We want to bid on the regional road authority's next tender: a radio-controlled tracked slope mower with a snow blade for winter. Their crews mow embankments up to 45° where nobody should stand, then clear footpaths. We'd build 500 a year. Price decides these tenders, so I need the build cost at or under €3,000. We're a sheet-metal and welding shop with two fitters on final assembly, and there's no money for big press tools.

It should cut at least 450 mm wide, at any height from 30 to 130 mm set from the transmitter, and travel at 3.5 km/h or better. Crews work a full shift: a stop of a few minutes is fine, waiting hours for a charge is not. With the blade on, it has to pass a 1.2 m gate and fit a van floor 1.5 m long. The van's ramp takes 200 kg, and that includes the blade and transmitter. The depots have 24 V chargers of up to 10 A, so stay on 24 V.

In winter it must clear a path at least as wide as its own tracks and ride over lifted slabs of 30 mm. Reckon with 1,000 N straight back on the blade's edge, 1,000 N sideways on the blade, and 1,000 N sideways at the front of one track. It lives in rain and salted slush. There are walkers and cars nearby, so it has to pass the thrown-object test for mowers. If someone hits stop or the radio drops out, the machine must halt by itself and the cutter must be still within 5 seconds.

**Design reasoning**

**What a 45° bank asks for**

I carry 153 kg as the complete mass. On 45° the weight pulls downhill with 153 × 9.81 × sin 45° = 1,060 N, and that sizes the drives. Tipping sizes the layout: heavy things must sit low, and the ground contact must be long. Three other loads shape the steel: 1,000 N on the blade's edge, and 1,000 N sideways on the blade and at a front idler.

**Petrol for the shift, electricity for the tracks**

A battery machine would be simplest. But a cutter that averages 2.2 kW for six hours needs 13 kWh. At 150 Wh/kg that is 88 kg of lithium cells, and at €200 per kWh about €2,600 of a €3,000 budget. So a 224 cc petrol engine of 4.4 kW turns the cutter directly and a 1.5 kW generator by belt. Four 12 V 12 Ah lead-acid batteries make 24 V, 24 Ah. They weigh 14.4 kg and only start the engine and buffer the drives and controls, so cheap cells will do.

**Staying on the slope**

Rubber tracks 150 wide touch the ground over 628 mm between idler axles: 1,500 N on 0.19 m² is 8 kPa. Four wheels with patches of 60 × 120 would press with 52 kPa and tear wet turf.

Each track has a 750 W brushless motor at 3,000 rpm, geared 27:1. At 90% that gives 58 N m rated and 116 N m peak. Ten teeth at 60 mm pitch make 600 mm a turn, so 111 rpm is 4.0 km/h. The 45° climb needs 1,060 / 2 × 0.0955 = 51 N m a side. Spring-applied brakes set when the power goes. To hold at 45° each needs 51 / 27 = 1.9 N m, which the gearmotor's maker must confirm.

The sprocket runs 90 mm outside the side plate. Hung from the gearmotor alone, a peak pull of 1,215 N would put 109 N m into a 4 mm plate. An arch on the track beam therefore carries a third bearing at the shaft's end. Three bearings must not fight each other, so that one is self-aligning, and the gearmotor's M8 bolts sit in 10 mm holes and are tightened after the arch. At peak torque the key presses on 24 × 3 mm of the cast-iron hub with 129 MPa.

I estimate that without the snow blade the machine tips backward at 46° with the deck at its highest, and at 51° with the cut at 50; a degree sooner if the blade's push arms and ram come off too. So a tilt sensor makes the controller lower the cut to 50 mm from 35° on and back downhill at no more than 0.2 m/s.

**A frame that doesn't splay**

Two 4 mm side plates fold inward at the top into rails. Outside each is a track beam, whose two webs clamp the wheel axles. A folded trough ties the beams together at the rear and carries the batteries, centred 138 mm above the ground. They lie between the rear idlers, which balances the snow blade but does nothing against tipping backward. Side plates, beams and trough are S355. With 1,000 N sideways at a front idler I estimate 210 to 250 MPa at the worst places, too much for S235.

**Raising the deck level**

A deck hinged at its rear edge, 270 mm behind the crankshaft, would tilt by over 20° for 100 mm of height. Ours hangs on four 210 mm arms as a parallelogram and stays level from 20 to 153 mm of cut.

Two 2,000 N actuators push levers whose effective length is at least 58 mm: 2 × 2,000 × 0.058 = 232 N m. A deck of about 41 kg needs 41 × 9.81 × 0.205 = 82 N m. The rest is for packed grass and ice. Tie rods of 8 mm pull the rear arms up with about 1 kN each, or 27 MPa at the thread.

**Cutting without throwing**

Two crossed blades sweep 500 mm. At 3,200 rpm the tips run at 84 m/s, under the usual 96.5 m/s limit for mowers. Two soft M6 bolts drive the blades and shear at 2 × 20.1 mm² × 240 MPa × 28 mm = 270 N m, to protect the crankshaft. Friction under the centre bolt adds to that, so a blocked-blade test must show that the shaft stays straight. A rolled skirt closes the deck behind the blades, swinging flaps hang in front, and a rubber apron comes down to 20 mm above the ground at the rear.

A flywheel brake of 5 N m acts unless a solenoid holds it off. Against an estimated 2.8 kJ in the cutter, the brake alone needs 2 × 2,800 / (5 × 335) = 3.3 s.

**A blade that meets slabs**

The blade is 1,000 wide, 35 more than the tracks at each side. A rigid steel edge would stop dead at a lifted slab. Ours is rubber and gives way to 38 mm. The lifting pin also runs in slots, so the blade can float up on two skids.

A third actuator of the same type holds the height. With the edge on the ground, 1,000 N at 175 mm below the pivot plus the blade's weight makes 210 N m. On a lever of 84 mm that is 2,500 N, against the 4,000 N that its screw holds.

Sideways, one arm may take everything. The plough arm is 8 × 40 and free for 70 mm before its brace: 1,000 × 70 / 427 = 164 MPa. The 10 mm push arm sees 1,000 × 106 / 483 = 219 MPa at its nearer bolt hole. Both are S355.

**What 500 a year pays for**

A die for a pressed deck, at perhaps €50,000, would add €100 to each of the first year's machines. So deck, frame, box and blade are laser-cut, folded and welded, with inner bends of one thickness. Wheels are different: six per machine make 3,000 a year, enough for two moulds, with glass-filled nylon moulded round a turned steel hub. The sprockets, 1,000 a year, are sand-cast in ductile iron and machined only at the hub. Engine, generator, gearmotors, tracks, actuators, radio and the electrics other than our own control board are bought.

**Leads that follow a moving deck**

Drivers, contactor and control board stand in a box at the rear. Conduits leave through glands in its front wall. The deck's leads hang in two slack loops of 390 mm, because gland and clip lie 165 to 295 mm apart. The stop button cuts the supply of every relay coil: the contactor drops, all brakes set and the ignition is earthed, without software. Charging goes through a 10 A socket.

**Building and servicing**

The frame is welded and coated. Then come wheels, gearmotors, sprockets, arches and tracks. The deck is built on a bench with engine, generator and cutter, and pinned in from below. Batteries, electrics box, covers and plough follow. Two fitters at 1,600 hours a year have 6.4 hours per machine; a trial build must show if that is enough. For a track change the idlers slide 53 mm inward. A new belt is slower: cutter and belt guard must come off first.

**Check against the brief**

- 45° slope: missed so far. Rated torque covers the bare climb at 153 kg (58 against 51 N m), but at 173 kg the climb alone would take 57 N m. The tracks' drag must be added; gears of 30:1 would give 64 N m at 3.6 km/h. The estimated tipping angle is 51° with the deck lowered. At full height there is a degree of margin or none, so safety depends on the tilt control. For mowing, a counterweight must take the blade's place on the push arms; its mass has to be worked out for tipping backward and forward, and may add to the climb. Grip on wet grass and engine lubrication at 45° are unproven. The engine's maker must approve that angle, or a pressure-lubricated engine take its place. Holding at 45° takes a friction coefficient of tan 45° = 1.0; unless a pull test on wet grass shows more, a winch line from above must hold the machine, at extra cost.
- Cutting width: met, 500 mm against 450.
- Cutting height: met up to 35° of slope, 20 to 153 mm. Missed on steeper banks, where the tilt control lowers the cut to 50 mm. The counterweight must make 130 mm safe there too, so that this can end.
- Speed: met, 4.0 km/h against 3.5, but missed when backing down slopes over 35°, where the control allows only 0.2 m/s. That is 0.7 km/h, and after the kerb test clearing snow may also fall below 3.5 km/h: will the buyer accept both?
- Full shift: to be tested. Refuelling takes minutes, but the 1.2 l tank lasts only about 35 minutes at full power. Both drives at rated load draw 70 A against the generator's 54 A, so long climbs drain the batteries. The charge balance of a shift has to be worked out, and may call for a bigger generator.
- Gate and van: met, 1,000 mm wide (of 1,200) and 1,285 mm long (of 1,500) at the worst blade position.
- 200 kg: met at 153 kg. My estimate by assemblies runs up to 173 kg, so the first machine must be weighed.
- 24 V and charger: 24 V is met, as every load runs on it. But 10 A gives each 12 Ah battery 5 A, where 3.6 A is a usual limit; its maker must allow that, or the charger be set lower.
- Path width: met, 1,000 mm against 930 over the tracks.
- Slabs of 30 mm: to be tested. The rubber gives way to 38 mm, but the skids must still climb the slab.
- 1,000 N on the edge: to be tested. The ram holds its 2,500 N. The bumper tube that carries it may reach 215 MPa, too close to the 235 of S235, so it is S355. A high kerb at full speed can still overload both, and a kerb test must set a slower speed for clearing snow.
- 1,000 N sideways on the blade: the arms bear it; the frame behind them is to be tested. At a front track: to be tested.
- Rain and salt: to be tested. The vented box should shed rain but won't stand a pressure washer; its open fan grilles need splash hoods.
- Thrown objects: to be tested.
- Halt, and cutter still within 5 s: to be tested. When the radio drops out, the controller's software must open the relays, and the brake's 3.3 s leave it 1.7 s.
- €3,000: not costed. Sheet without press tools, lead-acid batteries and one actuator type in three places serve it.

**Next**

The model that follows lacks the counterweight, the splash hoods and any winch line; 1 to 4 and the open points above hold up its release.

1. Size the counterweight and try it on a tilting table.
2. Measure the grip.
3. Drive at a kerb, and set the speed for clearing snow.
4. Get the buyer's answer on descents and snow clearing, then cost the whole.

design.py (build123d, millimetres) builds the pieces and their assembly, and ends with product, the parts list, where each made piece names the folder of its shop programs. Its other words: bodies: what moves as one, the first standing still; joins: how the copies of a body hold; joints: a tree, each at 0 in the pose drawn; stops: copies that meet at the end of a range; loops: pins that close a linkage; couples: gears, screws, belts and cables; rolls: how it runs on the floor; cables: drawn only; order: each copy with the way it comes from, and how far; show: about six seconds of the product at work; along: threaded on before the wire is fixed; beside: lies by the product; yearly: how many are made in a year; spec: the ratings, loads, sizes and flows of such a product; drives: what moves each axis; tools: tool points with their payload. Part 1 of 5:

FILE: design.py
"""Radio-controlled tracked slope mower with snow blade. x forward, y left, z up; of each pair, copy 1 is on the right."""

from math import acos, asin, atan2, cos, degrees, dist, hypot, pi, radians, sin, tan

from build123d import *


SIDES = (-1, 1)


def polar(length, angle, start=(0, 0)):
    return start[0] + length * cos(radians(angle)), start[1] + length * sin(radians(angle))


def turned(point, angle, start=(0, 0)):
    return polar(hypot(*point), angle + degrees(atan2(point[1], point[0])), start)


def heading(a, b):
    return degrees(atan2(b[1] - a[1], b[0] - a[0]))


# Stock and holes. Sheet is bent to an inner radius of one thickness.
SKIN, SHEET, PLATE, BAR, TUBE_WALL = 1.5, 2, 4, 6, 2
CLEAR = {3: 3.4, 4: 4.5, 5: 5.5, 6: 6.6, 8: 9, 10: 11, 12: 12.5}
PANEL_HOLE = 22.3  # IEC 60947-5-1 mounting hole
CLINCH, STANDOFF_HOLE = {5: (6.4, 8.7, 2), 6: (8.7, 11, 4)}, 4.2  # self-clinching nuts: hole, body, height; hole for M3 standoffs
PLAY, SIDE_PLAY = 0.2, 0.5
FIT_GAP = 0.5  # room for what goes in between coated walls, which its bolts then draw in
SPAN_PLAY = 2  # at each side, between weldments that span the machine: ISO 13920 class A

# Tracks and wheels
GAUGE, TRACK_W, LINKS, BAND_T, TREAD_H = 780, 150, 33, 13, 14
CORD_DEPTH = 7.5  # pitch line under the running face
GUIDE_GAP, GUIDE_W, GUIDE_H = 28, 14, 22
POCKET_W, TOOTH_W = 15, 12  # the wheels roll on an unbroken land at each side of the drive pockets
IDLER_D, ROLLER_D, WHEEL_W, IDLER_X = 176, 140, 26, 314
WHEEL_RIM, WHEEL_WALL, WHEEL_RIBS, WHEEL_RIB_T, NYLON_W = 3.5, 3, 12, 2, 30
WHEEL_HUB_D, HUB_W, HUB_LAND_D, HUB_WAIST_D, HUB_WAIST_W = 46, 40, 35, 45, 8
BEARING_BORE, BEARING_D, BEARING_W, INNER_RING_D, OUTER_RING_BORE = 17, 40, 12, 24.4, 25.4  # 6203
SEAT_D, JOURNAL_D, SLEEVE_D, SLEEVE_BORE, WHEEL_SPACER_BORE = BEARING_D - 0.02, BEARING_BORE - 0.03, 22, 10.5, 17.5  # the seat is N7
TRACK_Y = GAUGE / 2
IDLER_Z, ROLLER_Z = (TREAD_H + BAND_T + d / 2 for d in (IDLER_D, ROLLER_D))

# Track drive
SPROCKET = (-200, 290)
TEETH, TOOTH_H, SPROCKET_W, SPROCKET_RIM, SPOKES = 10, 11, 20, 14, 5
SPROCKET_HUB_D, SPROCKET_HUB, SHAFT_D, SHOULDER_D, DRAFT = 52, (-22, 14), 25, 34, 2  # the hub's ends are measured outward from the teeth
KEY_W, KEY_H, KEY_SUNK, DRIVE_KEY_L = 8, 7, 4, 32  # DIN 6885 for a 25 shaft
MOTOR_D, MOTOR_L, MOTOR_CAP_L, MOTOR_OFFSET, MOTOR_LEAN = 108, 68, 13, 56, 12
GEAR_BOLTS, GEAR_BOLT_HOLE = [(-66, 0), (66, 0), (-40, -52), (40, -52)], 10  # the wide holes let the gearmotor line up with its arch
ARCH_Y, ARCH_R, ARCH_BASE, ARCH_DEPTH, ARCH_WINDOW = 440, 47, 144, 32, (80, 58)
CUP_D, CUP_L, SPIGOT_D = 50, 22, 24
ARCH_BEARING_W, CUP_BORE, CUP_SEAT = 16, BEARING_D + 0.04, 19  # self-aligning 2203, whose outer ring slides in the greased cup
PAD_L, PAD_T, PAD_Y, ARCH_BOLT_Y, ARCH_BOLT_PITCH = 198, 8, (407, 442), 429, 87

# Frame
FRAME_Y, RAIL_Z, RAIL_W, FRAME_NOSE, FRAME_SILL, MEMBER_W, MEMBER_H = 300, 346, 34, 420, 105, 50, 56
FRAME_IN, RAIL_IN, RAIL_END = FRAME_Y - PLATE, FRAME_Y - RAIL_W, FRAME_NOSE - MEMBER_W
NOTCH_R, WEB_START, WEB_H = 56, -60, 42
NOTCH_X = round(SPROCKET[0] + MOTOR_OFFSET * sin(radians(MOTOR_LEAN)))
LEAD_HOLE, LEAD_HOLE_D = (22, 280), 14
BEAM_Z, BEAM_SILL, BEAM_END, BEAM_HALF, BEAM_TOP_END, BEAM_SLOT_W = 153, 75, 355, 33, 264, 32
AXLE_SLOT, AXLE_SLOT_X, IDLER_WINDOW_X = 80, 295, 178
LUG_X, STUD_OUT, STUD_L, ANGLE_BACK, ANGLE_H = 214, 20, 135, 26, 34
DRAW_BLOCK_W, DRAW_BLOCK_L, DRAW_BLOCK_THREAD, DRAW_BOLT_L = 20, 30, 13, 120
GUSSET_X, PRONG_END, BEAM_CROWN = (PLATE / 2 - BEAM_TOP_END, -130, 130), 374, BEAM_Z - 3 * PLATE
ARCH_H = SPROCKET[1] - BEAM_Z - PAD_T - PLATE

# Battery case and rear apron
CASE_FRONT, CASE_REAR, CASE_FLOOR, CASE_ROOF, CASE_T = -BEAM_TOP_END, -369, 88, 212, 2.5
CASE_BACK_TOP, CASE_FRONT_TOP, CASE_HEM = 149, 232, 122
CASE_BOLT_Y, CASE_BOLT_Z, CASE_STUD_Z, DRAIN_D = (-220, 0, 220), 222, 135, 8
BATTERY, POLE_IN, POLE_D, POLE_H, POLE_THREAD = (98, 151, 95), 15, 12, 4, 10  # 12 V 12 Ah with M5 posts
BOOT_D, BOOT_H, FUSE_STRIP_T = 18, 15, 1.5
FOAM_W, FOAM_L, FOAM_T, END_PAD_T, END_GAP = 25, 70, 35, 3, 2  # foam is squeezed by about a third
APRON_SILL, APRON_TOP, APRON_BOLT_Z, APRON_HALF, APRON_HOLES = 20, 118, 106, FRAME_IN - 4, [135 * k for k in range(-2, 3)]
CASE_HALF, HEEL_EDGE = 2 * BATTERY[1] + END_GAP, TRACK_Y - BEAM_HALF + PLATE
HEEL_W = HEEL_EDGE - CASE_HALF - PLATE
BATTERY_X, BATTERY_Y, BATTERY_Z = (CASE_FRONT + CASE_REAR) / 2, [(k - 1.5) * BATTERY[1] for k in range(4)], CASE_FLOOR + CASE_T
POLES = [(e * (BATTERY[0] / 2 - POLE_IN), BATTERY[1] / 2 - POLE_IN) for e in SIDES]
FUSE_X, POLE_X = (BATTERY_X + x for x, _ in POLES)
POLE_Y, LEAD_Y, POLE_Z = [s * BATTERY[1] + e * POLE_IN for s in SIDES for e in SIDES], BATTERY[1] + POLE_IN, BATTERY_Z + BATTERY[2]

# Bumper and lamps
BUMPER_T, BUMPER_H, BUMPER_Z, BUMPER_STRAIGHT, BUMPER_R, BUMPER_TAIL, BUMPER_BOLTS = 20, 40, 320, 370, 70, 18, (211, 256)
SPACER_D, SPACER_L = 16, BUMPER_T - TUBE_WALL
HOOD_FOOT, HOOD_KNEE, HOOD_END, HOOD_H, HOOD_DEPTH, HOOD_BOLT = 118, 163, 283, 79, 54, (397, 98)
GRILLE_SLOTS, GRILLE_SLOT, GRILLE_PITCH = 5, (104, 7), 11
LAMP, LAMP_SCREWS = (392, 214), (-12, 12)
LAMP_BOLTS = [(LAMP[0], s * LAMP[1] + y) for s in SIDES for y in LAMP_SCREWS]

# Deck lift
CRANK_X, PIVOT_Z, LEAN = (299, -25), 320, 12
LEVER_R, TUBE_R, LIFT_TUBE_D, LIFT_TUBE_WALL, LIFT_TUBE_L = 64, 117, 20, 4, 636
ARM_L, ARM_DROP, ARM_KNEE, ARM_END_R = 210, 21, (140, 14), 14
PIN_D, PIN_FIT, CLIP_GROOVE, CLIP_GROOVE_W, CLIP_T, PIN_TIP = 12, 0.1, 9, 1.15, 1.1, 2.5  # DIN 6799 size 9
BUSH_D, BUSH_GRIP, BUSH_FLANGE, BUSH_FLANGE_D, BOSS_D, HUB_D = 16, 0.05, 1, 22, 20, 30
CRANK_PIN_HEAD, LINK_PIN_HEAD = (22, 4), (18, 3)
PIN_WASHER = (20, 13, SPAN_PLAY)  # ISO 7092 under the clip; a pin takes none or two where the span lies at its limits
BOSS_L = RAIL_W + 1
LEVER_Y, CRANK_Y = (FRAME_Y - RAIL_W / 2 + e * (BOSS_L / 2 + SPAN_PLAY + BUSH_FLANGE + BAR / 2) for e in (1, -1))
CRANK_PIN_GRIP, LINK_PIN_GRIP = LEVER_Y - CRANK_Y + BAR + SIDE_PLAY, 2 * BAR + BUSH_FLANGE + 2 * SPAN_PLAY + SIDE_PLAY
ACTUATOR_Y, ACTUATOR_TAIL, EYE_W, EYE_D, RAM_D, CLEVIS_GAP, CLEVIS_BORE = FRAME_Y - RAIL_W / 2, (61, 372), 18, 12, 22, 19, 8.5
CLOSED_L, STROKE, RAM_L = 210, 50, 155
BALL_W, ROD_END_L, ROD_END_THREAD, TIE_THREAD = 16, 36, 14, 25
TIE_Y, TIE_L = CRANK_Y - BAR / 2 - BALL_W / 2, CRANK_X[0] - CRANK_X[1] - 2 * (ROD_END_L - ROD_END_THREAD)
LEVER_PINS = [polar(LEVER_R, 90 - LEAN, (x, PIVOT_Z)) for x in CRANK_X]
HANGER_PINS = [polar(ARM_L, 180 + ARM_DROP, (x, PIVOT_Z)) for x in CRANK_X]

# Deck, engine and cutter
DECK_Z, DECK_SILL, DECK_T, DECK_REAR, DECK_NOSE = 227, 120, 2.5, -250, 405
DECK_HALF = CRANK_Y + BAR / 2 + BUSH_FLANGE + SPAN_PLAY
LIP_L, LIP_ANGLE, RIB_X, RIB_H = 29, 50, (150, -240), 26
FLAP_ROD, FLAP_PITCH, FLAP_GAP, WIDE_FLAPS, ROD_D = (386, 208), 80, 1, 6, 8
FLAP_TUBE_D, FLAP_TUBE_WALL, FLAP_EYE = 12, 1.5, 13
ENGINE_X, ENGINE_PCD, ENGINE_PLATE_D, PILOT_HOLE = 20, 203, 240, 70
ENGINE_Z = DECK_Z + PLATE
RIM_H, RIM_TILT, COWL_H = 232, 4.4, 68
GENERATOR_BACK, BELT_CENTRES = 183, (170, 203)  # a new AX 24; it goes over the small rim at 171, and has the 3% of take-up of ISO 155
GENERATOR_D, GENERATOR_BOLT, GENERATOR_SHAFT, GENERATOR_KEY, GENERATOR_SHOULDER = 108, (30, 63), 15, 5, 25
BELT_BOLT_Z, BELT_BOLT_L, BELT_BOLT_DEPTH, WASHER_T = 14, 45, 41, 2.5
PULLEY_D, GENERATOR_PULLEY_D, PULLEY_W, PULLEY_Z = 112, 74, 24, 192
GROOVE_W, GROOVE_DEPTH, GROOVE_ANGLE, BELT_H = 13, 12, 34, 8  # ISO 4183 section A, for pulleys under 118
GUARD_HALF, GUARD_DEPTH, GUARD_X, GUARD_BOLTS = 85, 56, (-225, 125), [(x, s * 102) for x in (-150, 110) for s in SIDES]
SOLENOID, RELAY, EAR_BOLT = (-70, 205), (-70, -205), 26
BRAKE_SOLENOID, BRAKE_SOLENOID_D, BRAKE_COIL, BRAKE_KNOB = (-77, -165), 38, (65, 148), 188
BRAKE_EAR_BOLT, BRAKE_LEVER = 30, (-58, -110, 140)  # the lever's eye, on the engine
OUTLET, OUTLET_BOLT, SILENCER_FACE = (160, 85), 22, -160  # on the engine
PIPE_D, PIPE_WALL, PIPE_R, PIPE_BEND, PIPE_LEGS, PIPE_FLANGE_T, PIPE_HOLE = 22, 1.5, 33, 105, (33, 75), 3, 36
LEAD_CLIP, LEAD_CLIP_BORE, LEAD_CLIP_BOLT = (-170, 130), 15, 18
CUT_D, CUT_Z, BLADE_W, WING_L, WING_W, WING_ANGLE = 500, 125, 64, 70, 28, 30
EDGE_L, EDGE_ANGLE, EDGE_LAND, BLADE_PCD = 110, 30, 0.5, 56
PILOT_D, PILOT_L, PILOT_RIM, PILOT_RECESS = SHAFT_D - 0.06, 12, (40, 5), (17.5, 10)
CUTTER_HUB_D, CUTTER_FLANGE_D, CUTTER_FLANGE_T, CRANK_KEY_L = 40, 70, 12, 63
CUTTER_BOSS_L = PULLEY_Z - CUT_Z - 2 * PLATE
GENERATOR_X = ENGINE_X - GENERATOR_BACK
ENGINE_BOLTS = [polar(ENGINE_PCD / 2, 45 + 90 * k) for k in range(4)]
GENERATOR_BOLTS = [(a * GENERATOR_BOLT[0], b * GENERATOR_BOLT[1]) for a in SIDES for b in SIDES]
BLADE_HOLES = [polar(BLADE_PCD / 2, 45 + 90 * k) for k in range(4)]
BLADE_BOLTS = BLADE_HOLES[::2]
SOLENOID_BOLTS = [(x + e * ear, y) for (x, y), ear in ((SOLENOID, EAR_BOLT), (BRAKE_SOLENOID, BRAKE_EAR_BOLT)) for e in SIDES]
RELAY_BOLTS = [(RELAY[0] + e * EAR_BOLT, RELAY[1]) for e in SIDES]
PIPE_KNEE = polar(PIPE_R, 90 + PIPE_BEND, (-PIPE_LEGS[0], -PIPE_R))  # in (y, z) from the outlet
PIPE_WAY = 180 + PIPE_BEND
PIPE_THROUGH = (ENGINE_X + OUTLET[0], round(SILENCER_FACE + PIPE_KNEE[0] + (DECK_Z - ENGINE_Z - OUTLET[1] - PIPE_KNEE[1]) / tan(radians(PIPE_WAY))))
CLIP_BOLTS = [(LEAD_CLIP[0], s * (LEAD_CLIP[1] + LEAD_CLIP_BOLT)) for s in SIDES]
DECK_IN = DECK_HALF - DECK_T
NARROW_FLAP_W = 2 * DECK_IN - WIDE_FLAPS * FLAP_PITCH - 2 * FLAP_GAP

# Rear box and motor cover
BOX_FRONT, BOX_REAR, BOX_FLOOR, BOX_TOP, BOX_BEVEL, LID_LIP = -304, -475, 280, 467, (79, 72), 13
BOX_BOLTS, BOX_SILL_H, BOX_HALF = [(-352, 295), (-320, 322)], 23, FRAME_IN - FIT_GAP
PULL_W, PULL_L = 160, 25
SEAL_W, SEAL_T, SEAL_GAP = 6, 3, 2  # the foam is squeezed by a third
FAN, FAN_SIZE, FAN_SCREWS = (-387, 358), 92, 82.5
GLAND_ROWS, GLAND_D, GLAND_L = [(268, 436), (268, 398), (256, 310)], 25, 22  # M25 x 1.5
GLANDS = [(s * y, z) for s in SIDES for y, z in GLAND_ROWS]
AERIAL, STOP_X, SWITCH_Y = (-340, 436), -355, -184
LOCK_Z, LOCK_L, COVER_RIB_X, COVER_RIB_W = 328, 16, -215, 20
CAM_T, CAM_W, CAM_REACH, CAM_KNEE, CAM_RAMP, CAM_RAMP_ANGLE = 3, 20, 41, 24, 2, 9
COVER_NOSE, COVER_LIP, COVER_R, COVER_NOTCH, COVER_BOLT, POST, POST_W = -101, 21, 45, (-175, 182), (-266, 236), (-120, 281), 20
SOCKET, SOCKET_SCREWS, SOCKET_TAB = (-216, 413), 40, (66, 388)
HINGE, HINGE_Y, HINGE_L, HINGE_SCREW, LEAF_T = (BOX_FRONT + 1, BOX_TOP + 5.5), 183, 52, 15, 4
LEAF_SCREW_Z = HINGE[1] - 24
PANEL_X, PANEL_HALF, PANEL_TOP, PANEL_FOOT, PANEL_BOLT = -388, 232, 445, 28, (-406, 96)
TAB_W, TAB_RISE, TAB_DROP, TAB_BOLT_Z = 30, 4, 22, 435
CHOPPER, CHOPPER_X, CHOPPER_BOLT = (60, 215, 30), -348, 99
FLOOR_LEAD_X, PANEL_LEADS = -325, {"plus": (124, 432), "minus": (-196, 396), "chopper": (98, 345), "stop": (13, 428), "key": (-13, 428)}
BOARD, BOARD_Z, BOARD_T, STANDOFF_L = (170, 110), 349, 1.6, 8
BOARD_HOLES = [(u * (BOARD[0] / 2 - 5), v * (BOARD[1] / 2 - 5)) for u in (-1, 0, 1) for v in SIDES]
POWER_PLUGS = {"contactor": -65, "starter": -46, "plough": -28, "deck": -14, "lamps": 12, "ignition": 27, "key": 47, "supply": 66}
SIGNAL_PLUGS = {"left fan": -64, "left driver": -42, "height": -25.5, "stop": -14, "receiver": 16, "right driver": 42, "right fan": 64}
PLUGS = {name: (u, v) for row, v in ((POWER_PLUGS, -47), ({"tilt": -55}, 34), (SIGNAL_PLUGS, 48)) for name, u in row.items()}  # on the board, with u toward the right side
DRIVER, DRIVER_SCREWS, UNIT_SCREWS = (170, 335), 108, 56
UNITS = CONTACTOR, FUSE, RECEIVER, CHARGE_FUSE, MINUS_BAR, TILT_SENSOR = (160, 402), (60, 426), (-60, 424), (-132, 426), (-132, 392), (194, 434)
FLOOR_TOP, ROOF = BOX_FLOOR + SKIN, BOX_TOP - SKIN
SILL_X, SLOPE = BOX_REAR + SKIN + SEAL_GAP, degrees(atan2(BOX_BEVEL[1], BOX_BEVEL[0]))
FLOOR_BOLTS = [(x, s * y) for x, y in ((CHOPPER_X, CHOPPER_BOLT), PANEL_BOLT) for s in SIDES]
TAB_BOLTS = [(s * PANEL_BOLT[1], TAB_BOLT_Z) for s in SIDES]
UNIT_STUDS = [(s * DRIVER[0] + e * DRIVER_SCREWS / 2, DRIVER[1]) for s in SIDES for e in SIDES] + [(y + e * UNIT_SCREWS / 2, z) for y, z in UNITS for e in SIDES]
HINGE_SCREWS = [s * HINGE_Y + e * HINGE_SCREW for s in SIDES for e in SIDES]

# Plough, measured from its pivot with the middle face upright
PLOUGH_PIVOT, PLOUGH_TILT, PUSH_ARM_BOLTS, CLEVIS_PIN = (458, 175), 8.5, [(312, 162), (352, 166)], (457, 290)
PLOUGH_W, PLOUGH_T, PLOUGH_REACH, PLOUGH_KNEES, PLOUGH_CORNER = 1000, 3, 256, (-28, 77), 55
UPPER_L, UPPER_ANGLE, LOWER_L, LOWER_ANGLE = 101, 18, 76, 15
PLOUGH_TUBE, PLOUGH_TUBE_Z, PLOUGH_RIBS, RAM_PIN = 30, 5, (150, PLOUGH_W / 2 - PLATE / 2), (197, -35)
SCRAPER_START, SCRAPER_W, SCRAPER_T, STRIP_W = 30, 85, 12, 45
SCRAPER_SPACER_D, SCRAPER_SPACER_WALL, SCRAPER_GRIP = 10, 1.5, 0.9 * SCRAPER_T
SCRAPER_HOLE, STRIP_CORNER = SCRAPER_SPACER_D + SIDE_PLAY, 2
SCRAPER_HOLES = [-478, *(88 * k for k in range(-5, 6)), 478]
PUSH_ARM_T, PLOUGH_ARM_T = 10, 8
BRACE_START, BRACE_Y = 70, 170
PUSH_ARM_Y, PLOUGH_ARM_Y = FRAME_IN - PUSH_ARM_T / 2, FRAME_IN - PUSH_ARM_T - SPAN_PLAY - BUSH_FLANGE - PLOUGH_ARM_T / 2
PLOUGH_PIN_GRIP = PUSH_ARM_T + PLOUGH_ARM_T + BUSH_FLANGE + 2 * SPAN_PLAY + SIDE_PLAY
FLOAT, FLOAT_WAY, FLOAT_SLOT_W = 20, -36, 12.5  # slots along the ram, in which the blade rides 60 up over the ground
RAM_LUG_GAP = 44  # the lugs pass the actuator's barrel when the raised blade floats
RAM_PIN_GRIP = RAM_LUG_GAP + 2 * PLATE + SIDE_PLAY
SKID_Y, SKID_W, SKID_RUNNER = 308, 30, (190, 238)
SKID_LEVEL, SKID_CLEAR = -16, 3  # the ram is fully out when the plough has turned so far, and the skids lie level just above the ground
PLOUGH_BACK = PLOUGH_REACH - PLOUGH_T
PLOUGH_EYE = turned(RAM_PIN, PLOUGH_TILT, PLOUGH_PIVOT)

# Transmitter
RADIO, RADIO_AT, RADIO_TURN, RADIO_LEAN = (250, 128, 40), (1166, -422), 49, 4
GIMBAL_X, TOGGLE_Y, TOGGLE_X, BUTTON_Y, BUTTON_PITCH = 88, 49, (47, 66, 85), -41, 15.5


# Sketches and features that many pieces share


def outline(*corners):
    """A closed outline through corners (u, v) or (u, v, radius)."""
    with BuildSketch() as shape:
        Polygon(*[c[:2] for c in corners], align=None)
        for u, v, radius in (c for c in corners if len(c) == 3):
            fillet(shape.vertices().sort_by_distance((u, v, 0))[0], radius)
    return shape.sketch


def folded(t, *line, radius=None):
    """The section of a sheet t thick that lies to the left of the line and is bent at its corners."""
    radius, ways = radius or t, [heading(a, b) for a, b in zip(line, line[1:])]
    near, far = [line[0]], [polar(t, ways[0] + 90, line[0])]
    for corner, before, after in zip(line[1:], ways, ways[1:]):
        turn = (after - before + 180) % 360 - 180
        near.append((*corner, radius + t * (turn > 0)))
        far.append((*polar(t / cos(radians(turn / 2)), before + turn / 2 + 90, corner), radius + t * (turn < 0)))
    return outline(*near, line[-1], polar(t, ways[-1] + 90, line[-1]), *far[::-1])


def wrapped(*circles):
    """The outline of a band laid anticlockwise round circles (u, v, radius); a negative radius is a hollow."""
    pairs = list(zip(circles, circles[1:] + circles[:1]))
    outs = [heading(a, b) - degrees(acos((a[2] - b[2]) / dist(a[:2], b[:2]))) for a, b in pairs]
    with BuildSketch() as shape:
        with BuildLine():
            for (a, b), before, out in zip(pairs, outs[-1:] + outs[:-1], outs):
                sweep = (out - before) % 360 - 360 * (a[2] < 0)
                ThreePointArc(*[polar(a[2], before + sweep * k / 2, a) for k in range(3)])
                Line(polar(a[2], out, a), polar(b[2], out, b))
        make_face()
    return shape.sketch


def holes(d, *spots):
    with BuildSketch() as shape:
        with Locations(*spots):
            Circle(d / 2)
    return shape.sketch


def slots(length, width, *spots, angle=0):
    with BuildSketch() as shape:
        with Locations(*spots):
            SlotOverall(length, width, rotation=angle)
    return shape.sketch


def oblong(u0, u1, v0, v1, radius=0):
    return outline(*[(u, v, radius) if radius else (u, v) for u, v in ((u0, v0), (u1, v0), (u1, v1), (u0, v1))])


def along_x(sketch, x0, x1, mode=Mode.ADD):
    """Extrudes a sketch in (y, z)."""
    return extrude(Plane.YZ.offset(x0) * sketch, x1 - x0, dir=(1, 0, 0), mode=mode)


def along_y(sketch, y0, y1, mode=Mode.ADD):
    """Extrudes a sketch in (x, z)."""
    return extrude(Plane.XZ.offset(-y0) * sketch, y1 - y0, dir=(0, 1, 0), mode=mode)


def along_z(sketch, z0, z1, mode=Mode.ADD):
    """Extrudes a sketch in (x, y)."""
    return extrude(Plane.XY.offset(z0) * sketch, z1 - z0, dir=(0, 0, 1), mode=mode)


def spun(*corners, mode=Mode.ADD):
    """Revolves an outline in (radius, z) about z."""
    return revolve(Plane.XZ * outline(*corners), Axis.Z, mode=mode)


def disc(d):
    return holes(d, (0, 0))


def hexagon(flats, angle=0):
    return outline(*[polar(flats / 2 / cos(pi / 6), angle + 60 * k) for k in range(6)])


def keyway(shaft_d, width, rise):
    return oblong(0, shaft_d / 2 + rise, -width / 2, width / 2)


CUT = Mode.SUBTRACT
KEY_RISE, GENERATOR_KEY_RISE = 3.3, 2.3  # DIN 6885 hub keyways
BOX_BOLT_HOLES = holes(CLEAR[8], *BOX_BOLTS)


# Frame


def make_left_side_plate():
    bend_z, prong_top, ear_end = RAIL_Z - 2 * PLATE, 192, -367
    with BuildPart() as plate:
        with BuildSketch(Plane.XZ):
            add(outline((CASE_FRONT, FRAME_SILL), (255, FRAME_SILL, 20), (285, 140, 20), (PRONG_END, 140, 15), (PRONG_END, prong_top, 15), (232, prong_top, 25),
                        (232, 279, 45), (FRAME_NOSE, 279, 8), (FRAME_NOSE, RAIL_Z, 2), (RAIL_END + PLATE, RAIL_Z), (RAIL_END + PLATE, bend_z - 5, 1.5),
                        (RAIL_END, bend_z - 5, 1.5), (RAIL_END, bend_z), (-335, bend_z, 8), (-335, 309, 6), (ear_end, 309, 10), (ear_end, 250, 20),
                        (CASE_FRONT, 250, 15)))
            with Locations((NOTCH_X, bend_z)):
                Circle(NOTCH_R, mode=CUT)
            add(holes(BOSS_D, *[(x, PIVOT_Z) for x in CRANK_X]), mode=CUT)
            add(holes(GEAR_BOLT_HOLE, *[turned(p, -MOTOR_LEAN, SPROCKET) for p in GEAR_BOLTS]), mode=CUT)
            add(holes(CLEAR[10], *PUSH_ARM_BOLTS), mode=CUT)
            add(BOX_BOLT_HOLES, mode=CUT)
        extrude(amount=PLATE)
        start, root = NOTCH_X + NOTCH_R, -2 * PLATE
        along_x(folded(PLATE, (0, bend_z - 1), (0, RAIL_Z), (-RAIL_W, RAIL_Z)), start, RAIL_END)
        along_z(outline((RAIL_END - 40, root - 1), (RAIL_END - 40, -RAIL_W), (RAIL_END - 4, -RAIL_W, 28), (RAIL_END - 4, -RAIL_W - 30), (RAIL_END, -RAIL_W - 30), (RAIL_END, root - 1)), RAIL_Z - PLATE, RAIL_Z)
        along_z(holes(CLEAR[6], (POST[0], POST[1] - FRAME_Y)) + holes(LEAD_HOLE_D, (LEAD_HOLE[0], LEAD_HOLE[1] - FRAME_Y)), bend_z, RAIL_Z, CUT)
    return plate.part


def make_right_side_plate():
    with BuildPart() as plate:
        add(mirror(make_left_side_plate(), Plane.XZ, mode=Mode.PRIVATE))
    return plate.part


def make_rail_web():
    with BuildPart() as web:
        with BuildSketch(Plane.XZ):
            add(outline((WEB_START, -WEB_H, 10), (RAIL_END - 35, -WEB_H, 10), (RAIL_END - 35, 0), (WEB_START, 0)))
            add(holes(BOSS_D, *[(x, PIVOT_Z - RAIL_Z + PLATE) for x in CRANK_X]), mode=CUT)
        extrude(amount=PLATE / 2, both=True)
    return web.part


def make_pivot_boss():
    with BuildPart() as boss:
        Cylinder(BOSS_D / 2, BOSS_L)
        Hole(PIN_D / 2)
        chamfer(boss.edges().filter_by(GeomType.CIRCLE), 0.5)
    return boss.part


def make_front_member():
    with BuildPart() as member:
        along_y(folded(PLATE, (0, -MEMBER_H), (0, 0), (-MEMBER_W, 0)), -FRAME_IN, FRAME_IN)
        along_x(holes(CLEAR[10], *[(s * y, BUMPER_Z - RAIL_Z) for s in SIDES for y in BUMPER_BOLTS]), -PLATE, 0, CUT)
        along_z(holes(CLEAR[8], *[(HOOD_BOLT[0] - FRAME_NOSE, s * HOOD_BOLT[1]) for s in SIDES]), -PLATE, 0, CUT)
        along_z(holes(CLEAR[6], *[(x - FRAME_NOSE, y) for x, y in LAMP_BOLTS]), -PLATE, 0, CUT)
    return member.part


def square_tube(size, length):
    with BuildPart() as tube:
        with BuildSketch(Plane.XZ):
            RectangleRounded(size, size, 2 * TUBE_WALL)
            RectangleRounded(size - 2 * TUBE_WALL, size - 2 * TUBE_WALL, TUBE_WALL, mode=CUT)
        extrude(amount=length / 2, both=True)
    return tube.part


def make_battery_case():
    """A trough from track beam to track beam: it keeps the tracks from splaying, and carries the batteries low between them."""
    with BuildPart() as case:
        along_y(folded(CASE_T, (CASE_REAR, CASE_BACK_TOP), (CASE_REAR, CASE_FLOOR), (CASE_FRONT, CASE_FLOOR), (CASE_FRONT, CASE_FRONT_TOP)), -CASE_HALF, CASE_HALF)
        along_x(holes(6, *[(y, CASE_STUD_Z) for y in CASE_BOLT_Y], *[(y, APRON_BOLT_Z) for y in APRON_HOLES]), CASE_REAR, CASE_REAR + CASE_T, CUT)
        along_x(holes(CLINCH[6][0], *[(y, CASE_BOLT_Z) for y in CASE_BOLT_Y]), CASE_FRONT - CASE_T, CASE_FRONT, CUT)
        along_z(holes(DRAIN_D, *[(FUSE_X, k * BATTERY[1]) for k in (-1, 0, 1)]), CASE_FLOOR, BATTERY_Z, CUT)
    return case.part


def make_case_end():
    top = CASE_ROOF - SKIN
    with BuildPart() as end:
        along_y(outline((CASE_REAR, CASE_FLOOR, 2 * CASE_T), (CASE_FRONT, CASE_FLOOR, 2 * CASE_T), (CASE_FRONT, top, 2), (CASE_REAR, top, 2)), -PLATE / 2, PLATE / 2)
    return end.part


def make_heel_bracket():
    """It boxes the case's end to the inner web, and bears the head of the rear draw bolt."""
    with BuildPart() as heel:
        along_y(folded(PLATE, (CASE_FRONT, BEAM_Z), (CASE_REAR, BEAM_Z), (CASE_REAR, CASE_FLOOR)), -HEEL_W / 2, HEEL_W / 2)
        along_x(slots(CLEAR[10] + HEEL_W - 2 * (PLATE + STUD_OUT), CLEAR[10], (0, IDLER_Z)), CASE_REAR, CASE_REAR + PLATE, CUT)
    return heel.part


def make_battery_cover():
    """It draws off backward; the two leads slip out of its keyholes."""
    wall, under, half = CASE_FRONT - CASE_T, CASE_ROOF - SKIN, CASE_HALF + PLATE - 1
    with BuildPart() as cover:
        along_y(folded(SKIN, (CASE_REAR, CASE_HEM), (CASE_REAR, under), (wall, under), (wall, CASE_FRONT_TOP)), -half, half)
        for s in SIDES:
            along_z(holes(LEAD_HOLE_D, (POLE_X, s * LEAD_Y)) + oblong(POLE_X, wall, s * LEAD_Y - 5, s * LEAD_Y + 5), under, CASE_FRONT_TOP, CUT)
        along_x(holes(CLEAR[6], *[(y, CASE_STUD_Z) for y in CASE_BOLT_Y]), CASE_REAR - SKIN, CASE_REAR, CUT)
        along_x(holes(CLEAR[6], *[(y, CASE_BOLT_Z) for y in CASE_BOLT_Y]), wall - SKIN, wall, CUT)
    return cover.part


def apron_sheet(low, high, thickness, hole):
    with BuildPart() as part:
        along_x(oblong(-APRON_HALF, APRON_HALF, low, high, STRIP_CORNER) - holes(hole, *[(y, APRON_BOLT_Z) for y in APRON_HOLES]), -thickness, 0)
    return part.part


def make_rear_apron():
    """It hangs from the battery case, stops what the blades throw backward, and keeps a foot from under the deck."""
    return apron_sheet(APRON_SILL, APRON_TOP, SCRAPER_T, SCRAPER_HOLE)


def make_apron_strip():
    return apron_sheet(APRON_BOLT_Z - 12, APRON_BOLT_Z + 12, PLATE, CLEAR[6])


def axle_holes():
    return slots(AXLE_SLOT, CLEAR[10], *[(e * AXLE_SLOT_X, IDLER_Z) for e in SIDES]) + holes(CLEAR[10], (0, ROLLER_Z))


def make_track_beam():
    reach, inner, edge = 318, FRAME_Y - TRACK_Y, BEAM_SLOT_W / 2
    with BuildPart() as beam:
        along_x(folded(PLATE, (BEAM_HALF, BEAM_CROWN), (BEAM_HALF, BEAM_Z), (edge, BEAM_Z)), -reach, reach)
        along_y(oblong(-BEAM_END, BEAM_END, BEAM_SILL, BEAM_CROWN, 32) + oblong(-reach, reach, BEAM_CROWN - 1, BEAM_Z - 2 * PLATE) - axle_holes(), BEAM_HALF - PLATE, BEAM_HALF)
        with BuildSketch(Plane.XY.offset(BEAM_Z)):
            add(oblong(-BEAM_TOP_END, BEAM_TOP_END, inner, edge))
            add([slots(140, BEAM_SLOT_W, (0, 0)), *[oblong(e * IDLER_WINDOW_X, e * BEAM_END, -edge, edge, 5) for e in SIDES]], mode=CUT)
        extrude(amount=-PLATE)
    return beam.part


def make_inner_web():
    top, tail = BEAM_Z - PLATE, CASE_REAR + PLATE
    with BuildPart() as web:
        with BuildSketch(Plane.XZ):
            add(outline((tail, BEAM_SILL, 12), (BEAM_END, BEAM_SILL, 12), (BEAM_END, BEAM_CROWN, 4), (BEAM_TOP_END, BEAM_CROWN), (BEAM_TOP_END, top), (tail, top, PLATE)))
            add(axle_holes(), mode=CUT)
        extrude(amount=PLATE / 2, both=True)
    return web.part


BEAM_GAP = TRACK_Y - BEAM_HALF - FRAME_Y


def make_beam_gusset():
    """A knee from the side plate to the inner web; an idler's draw block slides by under it."""
    height, toe = BEAM_Z - PLATE - FRAME_SILL, 15
    with BuildPart() as gusset:
        with BuildSketch(Plane.YZ):
            add(outline((0, -height), (12, -height, 4), (22, -toe, 6), (BEAM_GAP, -toe), (BEAM_GAP, -5), (BEAM_GAP - 5, 0), (5, 0), (0, -5)))
        extrude(amount=PLATE / 2, both=True)
    return gusset.part


def make_prong_gusset():
    """It lies on the inner web, and braces the side plate's prong against a side load on the plough."""
    length, reach = PRONG_END - BEAM_TOP_END - 16, BEAM_GAP + PLATE
    with BuildPart() as gusset:
        with BuildSketch():
            add(outline((0, 0), (length, 0), (length, 12, 5), (length - 37, reach, 3), (0, reach)))
        extrude(amount=PLATE / 2, both=True)
    return gusset.part


def arch_strip(thickness, hole):
    with BuildPart() as strip:
        with BuildSketch():
            add(oblong(-PAD_L / 2, PAD_L / 2, PAD_Y[0] - ARCH_BOLT_Y, PAD_Y[1] - ARCH_BOLT_Y, 3))
            add(holes(hole, *[(k * ARCH_BOLT_PITCH, 0) for k in (-1, 0, 1)]), mode=CUT)
        extrude(amount=thickness)
    return strip.part


def make_arch_pad():
    return arch_strip(PAD_T, 8)


def make_tension_lug():
    with BuildPart() as lug:
        with BuildSketch(Plane.YZ):
            add(outline((-STUD_OUT, -22), (14, -15, 5), (14, 15, 5), (-STUD_OUT, 22)))
            Circle(CLEAR[10] / 2, mode=CUT)
        extrude(amount=BAR / 2, both=True)
    return lug.part


def make_tension_angle():
    with BuildPart() as angle:
        along_z(folded(PLATE, (-ANGLE_BACK, STUD_OUT + 15), (-ANGLE_BACK, 0), (17, 0)), -ANGLE_H / 2, ANGLE_H / 2)
        fillet(angle.edges().filter_by(Axis.X).group_by(Axis.Y)[-1], 9)
        along_y(disc(CLEAR[10]), 0, PLATE, CUT)
        along_x(holes(10, (STUD_OUT, 0)), -ANGLE_BACK, PLATE - ANGLE_BACK, CUT)
    return angle.part


def make_draw_block():
    """The nut of an idler's bolt. The draw bolt runs through it crosswise, and is worked from the end of the beam."""
    face = -DRAW_BLOCK_L / 2
    with BuildPart() as block:
        Box(DRAW_BLOCK_W, DRAW_BLOCK_W, DRAW_BLOCK_L)
        along_z(disc(10), face, face + DRAW_BLOCK_THREAD, CUT)
        along_z(disc(8.5), face, face + STUD_OUT, CUT)
        along_x(holes(10, (0, face + STUD_OUT)), -DRAW_BLOCK_W, DRAW_BLOCK_W, CUT)
    return block.part


def make_actuator_lug():
    foot = RAIL_Z - ACTUATOR_TAIL[1]
    with BuildPart() as lug:
        with BuildSketch(Plane.XZ):
            add(outline((-19, foot), (19, foot), (13, 13, 11), (-13, 13, 11)))
            Circle(CLEVIS_BORE / 2, mode=CUT)
        extrude(amount=PLATE / 2, both=True)
    return lug.part


def make_push_arm():
    first, second = ((x - PLOUGH_PIVOT[0], z - PLOUGH_PIVOT[1]) for x, z in PUSH_ARM_BOLTS)
    with BuildPart() as arm:
        with BuildSketch(Plane.XZ):
            add(wrapped((0, 0, 20), (*first, 20)))
            add(disc(PIN_D) + holes(CLEAR[10], first, second), mode=CUT)
        extrude(amount=PUSH_ARM_T / 2, both=True)
    return arm.part


# Sprocket arch


ARCH_FLARE = degrees(acos(ARCH_R / hypot(ARCH_BASE / 2, ARCH_H)) - atan2(ARCH_H, ARCH_BASE / 2))


def arch_face(inset):
    """The arch's outline about the sprocket's axis, drawn in by inset at the sides and the top."""
    radius, foot = ARCH_R - inset, ARCH_BASE / 2 - inset / cos(radians(ARCH_FLARE))
    with BuildSketch() as face:
        with BuildLine():
            crown = ThreePointArc(polar(radius, ARCH_FLARE), (0, radius), polar(radius, 180 - ARCH_FLARE))
            Polyline(crown @ 1, (-foot, -ARCH_H), (foot, -ARCH_H), crown @ 0)
        make_face()
    return face.sketch


def make_arch_plate():
    width, height = ARCH_WINDOW
    with BuildPart() as plate:
        with BuildSketch(Plane.XZ):
            add(arch_face(SHEET))
            add(wrapped((0, height - ARCH_H - 33, 33), (0, -ARCH_H - 40, width / 2 + 4)), mode=CUT)
            Circle(SPIGOT_D / 2, mode=CUT)
        extrude(amount=PLATE)
    return plate.part


def make_arch_rim():
    leg = (ARCH_H + ARCH_R * sin(radians(ARCH_FLARE))) / cos(radians(ARCH_FLARE)) - SHEET * tan(radians(ARCH_FLARE))
    with BuildPart() as rim:
        with BuildSketch(Plane.XZ):
            add(arch_face(0))
            add(arch_face(SHEET), mode=CUT)
            with Locations(polar(leg, ARCH_FLARE - 90, polar(ARCH_R, ARCH_FLARE))):
                toe = Rectangle(10, 10, rotation=ARCH_FLARE, align=(Align.CENTER, Align.MAX), mode=CUT)
            mirror(toe, Plane.YZ, mode=CUT)
        extrude(amount=ARCH_DEPTH)
    return rim.part


def make_arch_foot():
    return arch_strip(PLATE, CLEAR[8])


def make_bearing_cup():
    """It slides over the bearing on the shaft's end, and off it again; its spigot lies flush in the arch plate."""
    seat, floor = CUP_BORE / 2, CUP_L - CUP_SEAT
    with BuildPart() as cup:
        spun((0, -PLATE), (SPIGOT_D / 2 - 0.5, -PLATE), (SPIGOT_D / 2, 0.5 - PLATE), (SPIGOT_D / 2, 0), (CUP_D / 2, 0), (CUP_D / 2, CUP_L - 0.5), (CUP_D / 2 - 0.5, CUP_L),
             (seat + 1, CUP_L), (seat, CUP_L - 1), (seat, floor), (0, floor))
    return cup.part


# Wheels and sprocket


def make_wheel_hub():
    """Seats for two 6203 bearings; its knurl and waist lock it in the nylon that is moulded round it."""
    rim, seat, end, floor, waist = WHEEL_HUB_D / 2, SEAT_D / 2, HUB_W / 2, HUB_W / 2 - BEARING_W, HUB_WAIST_W / 2
    half = [(HUB_WAIST_D / 2, waist), (rim, waist), (rim, end - 0.5), (rim - 0.5, end), (seat + 0.5, end), (seat, end - 0.5), (seat, floor), (HUB_LAND_D / 2, floor)]
    with BuildPart() as hub:
        spun(*half, *[(r, -z) for r, z in half[::-1]])
    return hub.part


def wheel(diameter):
    """A ribbed nylon wheel on its steel hub; it is drafted from its middle plane."""
    rim, half, bore, slope = diameter / 2, WHEEL_W / 2, WHEEL_HUB_D / 2, tan(radians(1))
    hub, rib_top, web = bore + WHEEL_WALL, half - 2, WHEEL_WALL / 2
    with BuildPart() as part:
        spun((HUB_WAIST_D / 2, 0), (rim, 0), (rim - (half - 1) * slope, half - 1), (rim - 1, half), (rim - WHEEL_RIM, half, 0.5), (rim - WHEEL_RIM - 2 * slope, rib_top), (hub, rib_top),
             (hub - (NYLON_W / 2 - rib_top) * slope, NYLON_W / 2), (bore, NYLON_W / 2), (bore, HUB_WAIST_W / 2), (HUB_WAIST_D / 2, HUB_WAIST_W / 2))
        with BuildSketch(Plane.XY.offset(rib_top)) as pockets:
            Circle(rim - WHEEL_RIM - 2 * slope)
            Circle(hub, mode=CUT)
            with PolarLocations(rim / 2, WHEEL_RIBS):
                Rectangle(rim, WHEEL_RIB_T, mode=CUT)
            fillet(pockets.vertices(), 1.5)
        extrude(amount=web - rib_top, taper=1, mode=CUT)
        fillet([edge for face in part.faces().filter_by(Plane.XY).group_by(Axis.Z)[1] for edge in face.edges()], 1)
        mirror(about=Plane.XY)
    return part.part


def make_idler():
    return wheel(IDLER_D)


def make_roller():
    return wheel(ROLLER_D)


def make_wheel_sleeve():
    """It slides through a bearing into the spacer; the axle bolt clamps webs, sleeves, inner rings and spacer as one stack."""
    bore, journal, collar, tip, end = SLEEVE_BORE / 2, JOURNAL_D / 2, SLEEVE_D / 2, 2, BEAM_HALF - PLATE - FIT_GAP / 2
    with BuildPart() as sleeve:
        spun((bore, tip), (journal - 0.5, tip), (journal, tip + 0.5), (journal, HUB_W / 2), (collar, HUB_W / 2), (collar, end - 1), (collar - 1, end), (bore, end))
    return sleeve.part


def make_wheel_spacer():
    with BuildPart() as spacer:
        Cylinder(SLEEVE_D / 2, HUB_W - 2 * BEARING_W)
        chamfer(spacer.edges().filter_by(GeomType.CIRCLE), 0.3)
        Hole(WHEEL_SPACER_BORE / 2)
    return spacer.part


def sprocket_casting(stock):
    """The sprocket without its bore, with stock on the hub's faces; it is drafted from its middle plane."""
    root, hub = IDLER_D / 2, SPROCKET_HUB_D / 2
    with BuildPart() as casting:
        with BuildSketch() as face:
            Circle(root)
            Circle(root - SPROCKET_RIM, mode=CUT)
            with PolarLocations(0, SPOKES):
                add(oblong(0, root - 5, -9, 9))
            Circle(hub + 6)
            fillet([v for w in face.face().inner_wires() for v in w.vertices()], 5)
        extrude(amount=SPROCKET_W / 2, taper=DRAFT)
        with BuildSketch():
            with PolarLocations(0, TEETH):
                add(outline((root - 6, -16), (root + TOOTH_H, -6, 4), (root + TOOTH_H, 6, 4), (root - 6, 16)))
        extrude(amount=TOOTH_W / 2, taper=DRAFT)
        mirror(about=Plane.XY)
        for e, end in zip(SIDES, SPROCKET_HUB):
            top, cheek = end + e * stock, e * SPROCKET_W / 2
            spun((0, 0), (hub + 4, 0), (hub + 4, cheek), (hub, cheek, 3), (hub - abs(top - cheek) * tan(radians(DRAFT)), top), (0, top))
    return casting.part


def make_sprocket():
    with BuildPart() as sprocket:
        add(sprocket_casting(0))
        Hole(SHAFT_D / 2)
        chamfer(sprocket.edges().filter_by(GeomType.CIRCLE).filter_by(lambda e: abs(e.radius - SHAFT_D / 2) < 0.01), 0.5)
        along_z(keyway(SHAFT_D, KEY_W, KEY_RISE), *SPROCKET_HUB, CUT)
    return sprocket.part


# Bumper and lamp bridge


def make_bumper():
    with BuildPart() as bumper:
        with BuildLine() as path:
            end = BUMPER_STRAIGHT + BUMPER_R
            FilletPolyline((-BUMPER_R - BUMPER_TAIL, -end), (0, -end), (0, end), (-BUMPER_R - BUMPER_TAIL, end), radius=BUMPER_R)
        with BuildSketch(Plane.YZ.offset(-BUMPER_R - BUMPER_TAIL)):
            with Locations((-end, 0)):
                RectangleRounded(BUMPER_T, BUMPER_H, 2 * TUBE_WALL)
                RectangleRounded(BUMPER_T - 2 * TUBE_WALL, BUMPER_H - 2 * TUBE_WALL, TUBE_WALL, mode=CUT)
        sweep(path=path.line)
        along_x(holes(CLEAR[10], *[(s * y, 0) for s in SIDES for y in BUMPER_BOLTS]), 0, BUMPER_T, CUT)
        along_x(holes(SPACER_D + PLAY / 2, *[(s * y, 0) for s in SIDES for y in BUMPER_BOLTS]), -BUMPER_T, 0, CUT)
    return bumper.part


def round_tube(d, wall, length):
    with BuildPart() as tube:
        Cylinder(d / 2, length)
        Hole(d / 2 - wall)
    return tube.part


def make_bumper_spacer():
    """It keeps a bolt from crushing the tube."""
    return round_tube(SPACER_D, (SPACER_D - CLEAR[10]) / 2, SPACER_L)


def make_bumper_cap():
    with BuildPart() as cap:
        with BuildSketch(Plane.YZ):
            RectangleRounded(BUMPER_T, BUMPER_H, 2 * TUBE_WALL)
        extrude(amount=-SHEET)
    return cap.part


def make_clevis_plate():
    face, sill = FRAME_NOSE + BUMPER_T - CLEVIS_PIN[0], BUMPER_Z - BUMPER_H / 2 - CLEVIS_PIN[1]
    with BuildPart() as plate:
        with BuildSketch(Plane.XZ):
            add(outline((face, sill + 35), (face, -13, 10), (17, -13, 12), (face + 9, sill + 35, 4)))
            Circle(CLEVIS_BORE / 2, mode=CUT)
        extrude(amount=PLATE / 2, both=True)
    return plate.part


def make_lamp_bridge():
    """One strip that forms both hoods; a slotted grille is folded down in front of each."""
    face, crown, rake = 2 * SHEET, HOOD_H - 2 * SHEET, (HOOD_KNEE - HOOD_FOOT) / HOOD_H
    with BuildPart() as bridge:
        along_x(folded(SHEET, (-1, 0), (HOOD_FOOT, 0), (HOOD_KNEE, HOOD_H - SHEET), (HOOD_END, HOOD_H - SHEET)), -HOOD_DEPTH, -1)
        along_y(folded(SHEET, (face, crown - 1), (face, HOOD_H), (-2, HOOD_H)), HOOD_KNEE + 3, HOOD_END)
        with BuildSketch(Plane.YZ.offset(face)):
            add(outline((HOOD_FOOT + 2, 1, 1), (HOOD_END - 22, 1, 3), (HOOD_END, 54, 5), (HOOD_END, crown), (HOOD_KNEE + 3, crown), (HOOD_KNEE - 3, crown - 4)))
            rows = [14 + k * GRILLE_PITCH for k in range(GRILLE_SLOTS)]
            add(slots(*GRILLE_SLOT, *[(HOOD_FOOT + 66 + z * rake, z) for z in rows]), mode=CUT)
        extrude(amount=-SHEET)
        along_z(holes(CLEAR[8], (HOOD_BOLT[0] - FRAME_NOSE, HOOD_BOLT[1])), 0, SHEET, CUT)
        mirror(about=Plane.XZ)
    return bridge.part


# Deck lift. Levers and cranks are built about their pivot, with the lever upright.

ARM_WAY = 180 + ARM_DROP + LEAN

def crank(top, radius):
    """A lever that reaches top, with the cranked arm that carries the deck."""
    knee, end = turned(ARM_KNEE, ARM_WAY), polar(ARM_L, ARM_WAY)
    with BuildSketch() as plate:
        add(wrapped((0, 0, 20), (0, top, radius), (*turned((40, -40), ARM_WAY), -20), (*turned((ARM_KNEE[0], ARM_KNEE[1] - 114), ARM_WAY), -100), (*end, ARM_END_R), (*knee, ARM_END_R)))
        add(holes(BUSH_D, (0, 0), end) + holes(CLEVIS_BORE, (0, LEVER_R)), mode=CUT)
    return plate.sketch


def make_front_crank():
    with BuildPart() as part:
        with BuildSketch(Plane.XZ):
            add(crank(TUBE_R, 16))
            add(holes(LIFT_TUBE_D, (0, TUBE_R)), mode=CUT)
        extrude(amount=BAR / 2, both=True)
    return part.part


def make_rear_crank():
    with BuildPart() as part:
        extrude(Plane.XZ * crank(LEVER_R, 13), BAR / 2, both=True)
    return part.part


def make_crank_hub():
    with BuildPart() as hub:
        extrude(Plane.XZ * (disc(HUB_D) - disc(BUSH_D)), BAR / 2, both=True)
    return hub.part


def make_lift_lever():
    with BuildPart() as lever:
        with BuildSketch(Plane.XZ):
            add(wrapped((0, 0, 20), (0, TUBE_R, 16)))
            add(disc(BUSH_D) + holes(CLEVIS_BORE, (0, LEVER_R)) + holes(LIFT_TUBE_D, (0, TUBE_R)), mode=CUT)
        extrude(amount=BAR / 2, both=True)
    return lever.part


def make_lift_tube():
    """Both ends are deburred, and stay open."""
    with BuildPart() as tube:
        with BuildSketch(Plane.XZ):
            Circle(LIFT_TUBE_D / 2)
            Circle(LIFT_TUBE_D / 2 - LIFT_TUBE_WALL, mode=CUT)
        extrude(amount=LIFT_TUBE_L / 2, both=True)
    return tube.part


def make_pivot_bush():
    bore, seat = PIN_D / 2, (BUSH_D + BUSH_GRIP) / 2
    with BuildPart() as bush:
        spun((bore, -BUSH_FLANGE), (BUSH_FLANGE_D / 2, -BUSH_FLANGE), (BUSH_FLANGE_D / 2, 0), (seat, 0), (seat, BAR - 0.5), (seat - 0.3, BAR), (bore + 0.3, BAR), (bore, BAR - 0.3))
    return bush.part


def pin(head, grip):
    """A headed pin along z with a groove for a DIN 6799 clip."""
    (head_d, head_t), shank, groove = head, (PIN_D - PIN_FIT) / 2, grip + CLIP_GROOVE_W
    with BuildPart() as part:
        spun((0, -head_t), (head_d / 2 - 0.8, -head_t), (head_d / 2, 0.8 - head_t), (head_d / 2, 0), (shank, 0), (shank, grip), (CLIP_GROOVE / 2, grip),
             (CLIP_GROOVE / 2, groove), (shank, groove), (shank, groove + PIN_TIP - 1), (shank - 1, groove + PIN_TIP), (0, groove + PIN_TIP))
    return part.part


def make_crank_pin():
    return pin(CRANK_PIN_HEAD, CRANK_PIN_GRIP)


def make_link_pin():
    return pin(LINK_PIN_HEAD, LINK_PIN_GRIP)


def make_plough_pin():
    return pin(LINK_PIN_HEAD, PLOUGH_PIN_GRIP)


def make_ram_pin():
    return pin(LINK_PIN_HEAD, RAM_PIN_GRIP)


def clevis_sleeve(gap):
    """The bolt clamps it between two lugs, and an actuator's eye turns on it."""
    with BuildPart() as sleeve:
        Cylinder(EYE_D / 2 - 0.05, gap - FIT_GAP)
        chamfer(sleeve.edges().filter_by(GeomType.CIRCLE), 0.3)
        Hole(CLEVIS_BORE / 2)
    return sleeve.part


def make_clevis_sleeve():
    return clevis_sleeve(CLEVIS_GAP)


def make_lever_sleeve():
    return clevis_sleeve(LEVER_Y - CRANK_Y - BAR)


def rod(length):
    with BuildPart() as part:
        Cylinder(ROD_D / 2, length)
        chamfer(part.edges().filter_by(GeomType.CIRCLE), 0.5)
    return part.part


def make_tie_rod():
    return rod(TIE_L)


# Deck and cutter

FLAP_ROD_L, FLAP_THREAD, FLAP_TUBE_L = 2 * DECK_HALF + 24, 16, 2 * DECK_IN - FIT_GAP
SKIRT_H, SKIRT_NOTCH_ANGLE = DECK_Z - DECK_T - DECK_SILL, 10


def make_flap_rod():
    return rod(FLAP_ROD_L)


def make_flap_tube():
    """The rod's nuts clamp the deck's sides against it, and the flaps swing on it."""
    return round_tube(FLAP_TUBE_D, FLAP_TUBE_WALL, FLAP_TUBE_L)


def make_deck_shell():
    root, nose = DECK_HALF - 2 * DECK_T, DECK_NOSE - 4
    with BuildPart() as shell:
        along_x(folded(DECK_T, (DECK_HALF, DECK_SILL - DECK_Z), (DECK_HALF, 0), (-DECK_HALF, 0), (-DECK_HALF, DECK_SILL - DECK_Z)), DECK_REAR, nose)
        fillet(shell.edges().filter_by(Axis.Y).group_by(Axis.Z)[0], 10)
        along_y(folded(DECK_T, polar(LIP_L, -LIP_ANGLE, (DECK_NOSE + 2, 0)), (DECK_NOSE + 2, 0), (nose - 1, 0)), 1 - root, root - 1)
        along_y(holes(CLEAR[8], (FLAP_ROD[0], FLAP_ROD[1] - DECK_Z)), -DECK_HALF, DECK_HALF, CUT)
        with BuildSketch():
            with Locations((ENGINE_X, 0)):
                add(engine_holes())
            near, far = BELT_CENTRES
            with Locations((ENGINE_X - (near + far) / 2, 0)):
                add(slots(CLEAR[8] + far - near, CLEAR[8], *GENERATOR_BOLTS) + slots(GENERATOR_SHOULDER + 5 + far - near, GENERATOR_SHOULDER + 5, (0, 0)))
            add(holes(CLINCH[6][0], *GUARD_BOLTS) + holes(CLEAR[6], *SOLENOID_BOLTS, *RELAY_BOLTS, *CLIP_BOLTS) + holes(PIPE_HOLE, PIPE_THROUGH))
        extrude(amount=-DECK_T, mode=CUT)
    return shell.part


def engine_holes():
    return disc(PILOT_HOLE) + holes(CLEAR[8], *ENGINE_BOLTS)


def make_engine_plate():
    with BuildPart() as plate:
        with BuildSketch():
            Circle(ENGINE_PLATE_D / 2)
            add(engine_holes(), mode=CUT)
        extrude(amount=PLATE)
    return plate.part


def make_deck_skirt():
    """It is welded from outside along the deck's top, and at its ends to the sides; two notches clear the deck's bends."""
    with BuildPart() as skirt:
        with BuildSketch():
            Circle(DECK_IN)
            Circle(DECK_IN - DECK_T, mode=CUT)
            add(oblong(0, DECK_HALF, -DECK_HALF, DECK_HALF), mode=CUT)
        extrude(amount=SKIRT_H)
        for s in SIDES:
            along_z(outline((0, 0), polar(2 * DECK_IN, s * 90), polar(2 * DECK_IN, s * (90 + SKIRT_NOTCH_ANGLE))), SKIRT_H - DECK_T, SKIRT_H, CUT)
    return skirt.part


def make_deck_rib():
    """The rear one takes the bolt that draws the generator back and tightens the belt."""
    half = CRANK_Y - 15
    with BuildPart() as rib:
        with BuildSketch(Plane.YZ):
            add(outline((-half, 0), (half, 0), (half, 6), (half - 90, RIB_H, 30), (90 - half, RIB_H, 30), (-half, 6)))
            add(holes(CLEAR[8], (0, BELT_BOLT_Z)), mode=CUT)
        extrude(amount=PLATE / 2, both=True)
    return rib.part


def make_nut_strip():
    """It slides under the deck with the generator, whose bolts are thus worked from above."""
    reach = GENERATOR_BOLT[0]
    with BuildPart() as strip:
        along_z(slots(2 * reach + 20, 20, (0, 0)) - holes(8, *[(e * reach, 0) for e in SIDES]), -PAD_T, 0)
    return strip.part


def make_deck_hanger():
    with BuildPart() as hanger:
        with BuildSketch(Plane.XZ):
            add(outline((-22, -62, 4), (22, -62, 4), (15, 15, 13), (-15, 15, 13)))
            Circle(PIN_D / 2, mode=CUT)
        extrude(amount=BAR / 2, both=True)
    return hanger.part


def make_belt_guard():
    """A tray that keeps clippings and stones from the belt. For a new belt it comes off after the boss, which its centre bolt frees with both blades."""
    foot, (rear, front), root = GUARD_BOLTS[1][1] + 12, GUARD_X, GUARD_HALF - 2 * SKIN - 1
    with BuildPart() as guard:
        along_x(folded(SKIN, (foot, 0), (GUARD_HALF, 0), (GUARD_HALF, -GUARD_DEPTH), (-GUARD_HALF, -GUARD_DEPTH), (-GUARD_HALF, 0), (-foot, 0)), rear + 4, front - 4)
        for s in SIDES:
            along_z(outline((rear, s * GUARD_HALF), (rear + 4, s * GUARD_HALF), (rear + 4, s * (GUARD_HALF + 4)), (rear + 30, s * foot), (rear, s * foot)), -SKIN, 0, CUT)
        along_y(folded(SKIN, (front, -2), (front, -GUARD_DEPTH), (rear, -GUARD_DEPTH), (rear, -2)), -root, root)
        along_z(holes(CLEAR[6], *GUARD_BOLTS) + holes(CUTTER_HUB_D + 6, (ENGINE_X, 0)), -2 * GUARD_DEPTH, 0, CUT)
    return guard.part


def make_tail_pipe():
    """It leads the exhaust down through the deck, clear of it all round, into the blades' blast."""
    lead, tail = PIPE_LEGS
    with BuildPart() as pipe:
        with BuildLine(Plane.YZ) as path:
            Line((0, 0), (-lead, 0))
            CenterArc((-lead, -PIPE_R), PIPE_R, 90, PIPE_BEND)
            Line(PIPE_KNEE, polar(tail, PIPE_WAY, PIPE_KNEE))
        with BuildSketch(Plane.XZ):
            Circle(PIPE_D / 2)
            Circle(PIPE_D / 2 - PIPE_WALL, mode=CUT)
        sweep(path=path.line)
    return pipe.part


def make_tail_flange():
    ears = [(e * OUTLET_BOLT, 0) for e in SIDES]
    with BuildPart() as flange:
        with BuildSketch(Plane.XZ):
            add(wrapped((*ears[0], 8), (0, -1, 16), (*ears[1], 8), (0, 1, 16)))
            add(disc(PIPE_D + PLAY) + holes(CLEAR[6], *ears), mode=CUT)
        extrude(amount=PIPE_FLANGE_T)
    return flange.part


def flap(width):
    """It hangs from the tube by its curled top edge."""
    eye = FLAP_EYE / 2
    with BuildPart() as part:
        with BuildSketch(Plane.XZ):
            Circle(eye + SKIN)
            Circle(eye, mode=CUT)
            add(outline((0, 0), (12, 0), polar(18, -45), polar(12, -60)), mode=CUT)
            add(oblong(eye, eye + SKIN, DECK_SILL - FLAP_ROD[1], 0))
        extrude(amount=width / 2, both=True)
    return part.part


def make_flap():
    return flap(FLAP_PITCH - FLAP_GAP)


def make_narrow_flap():
    return flap(NARROW_FLAP_W)
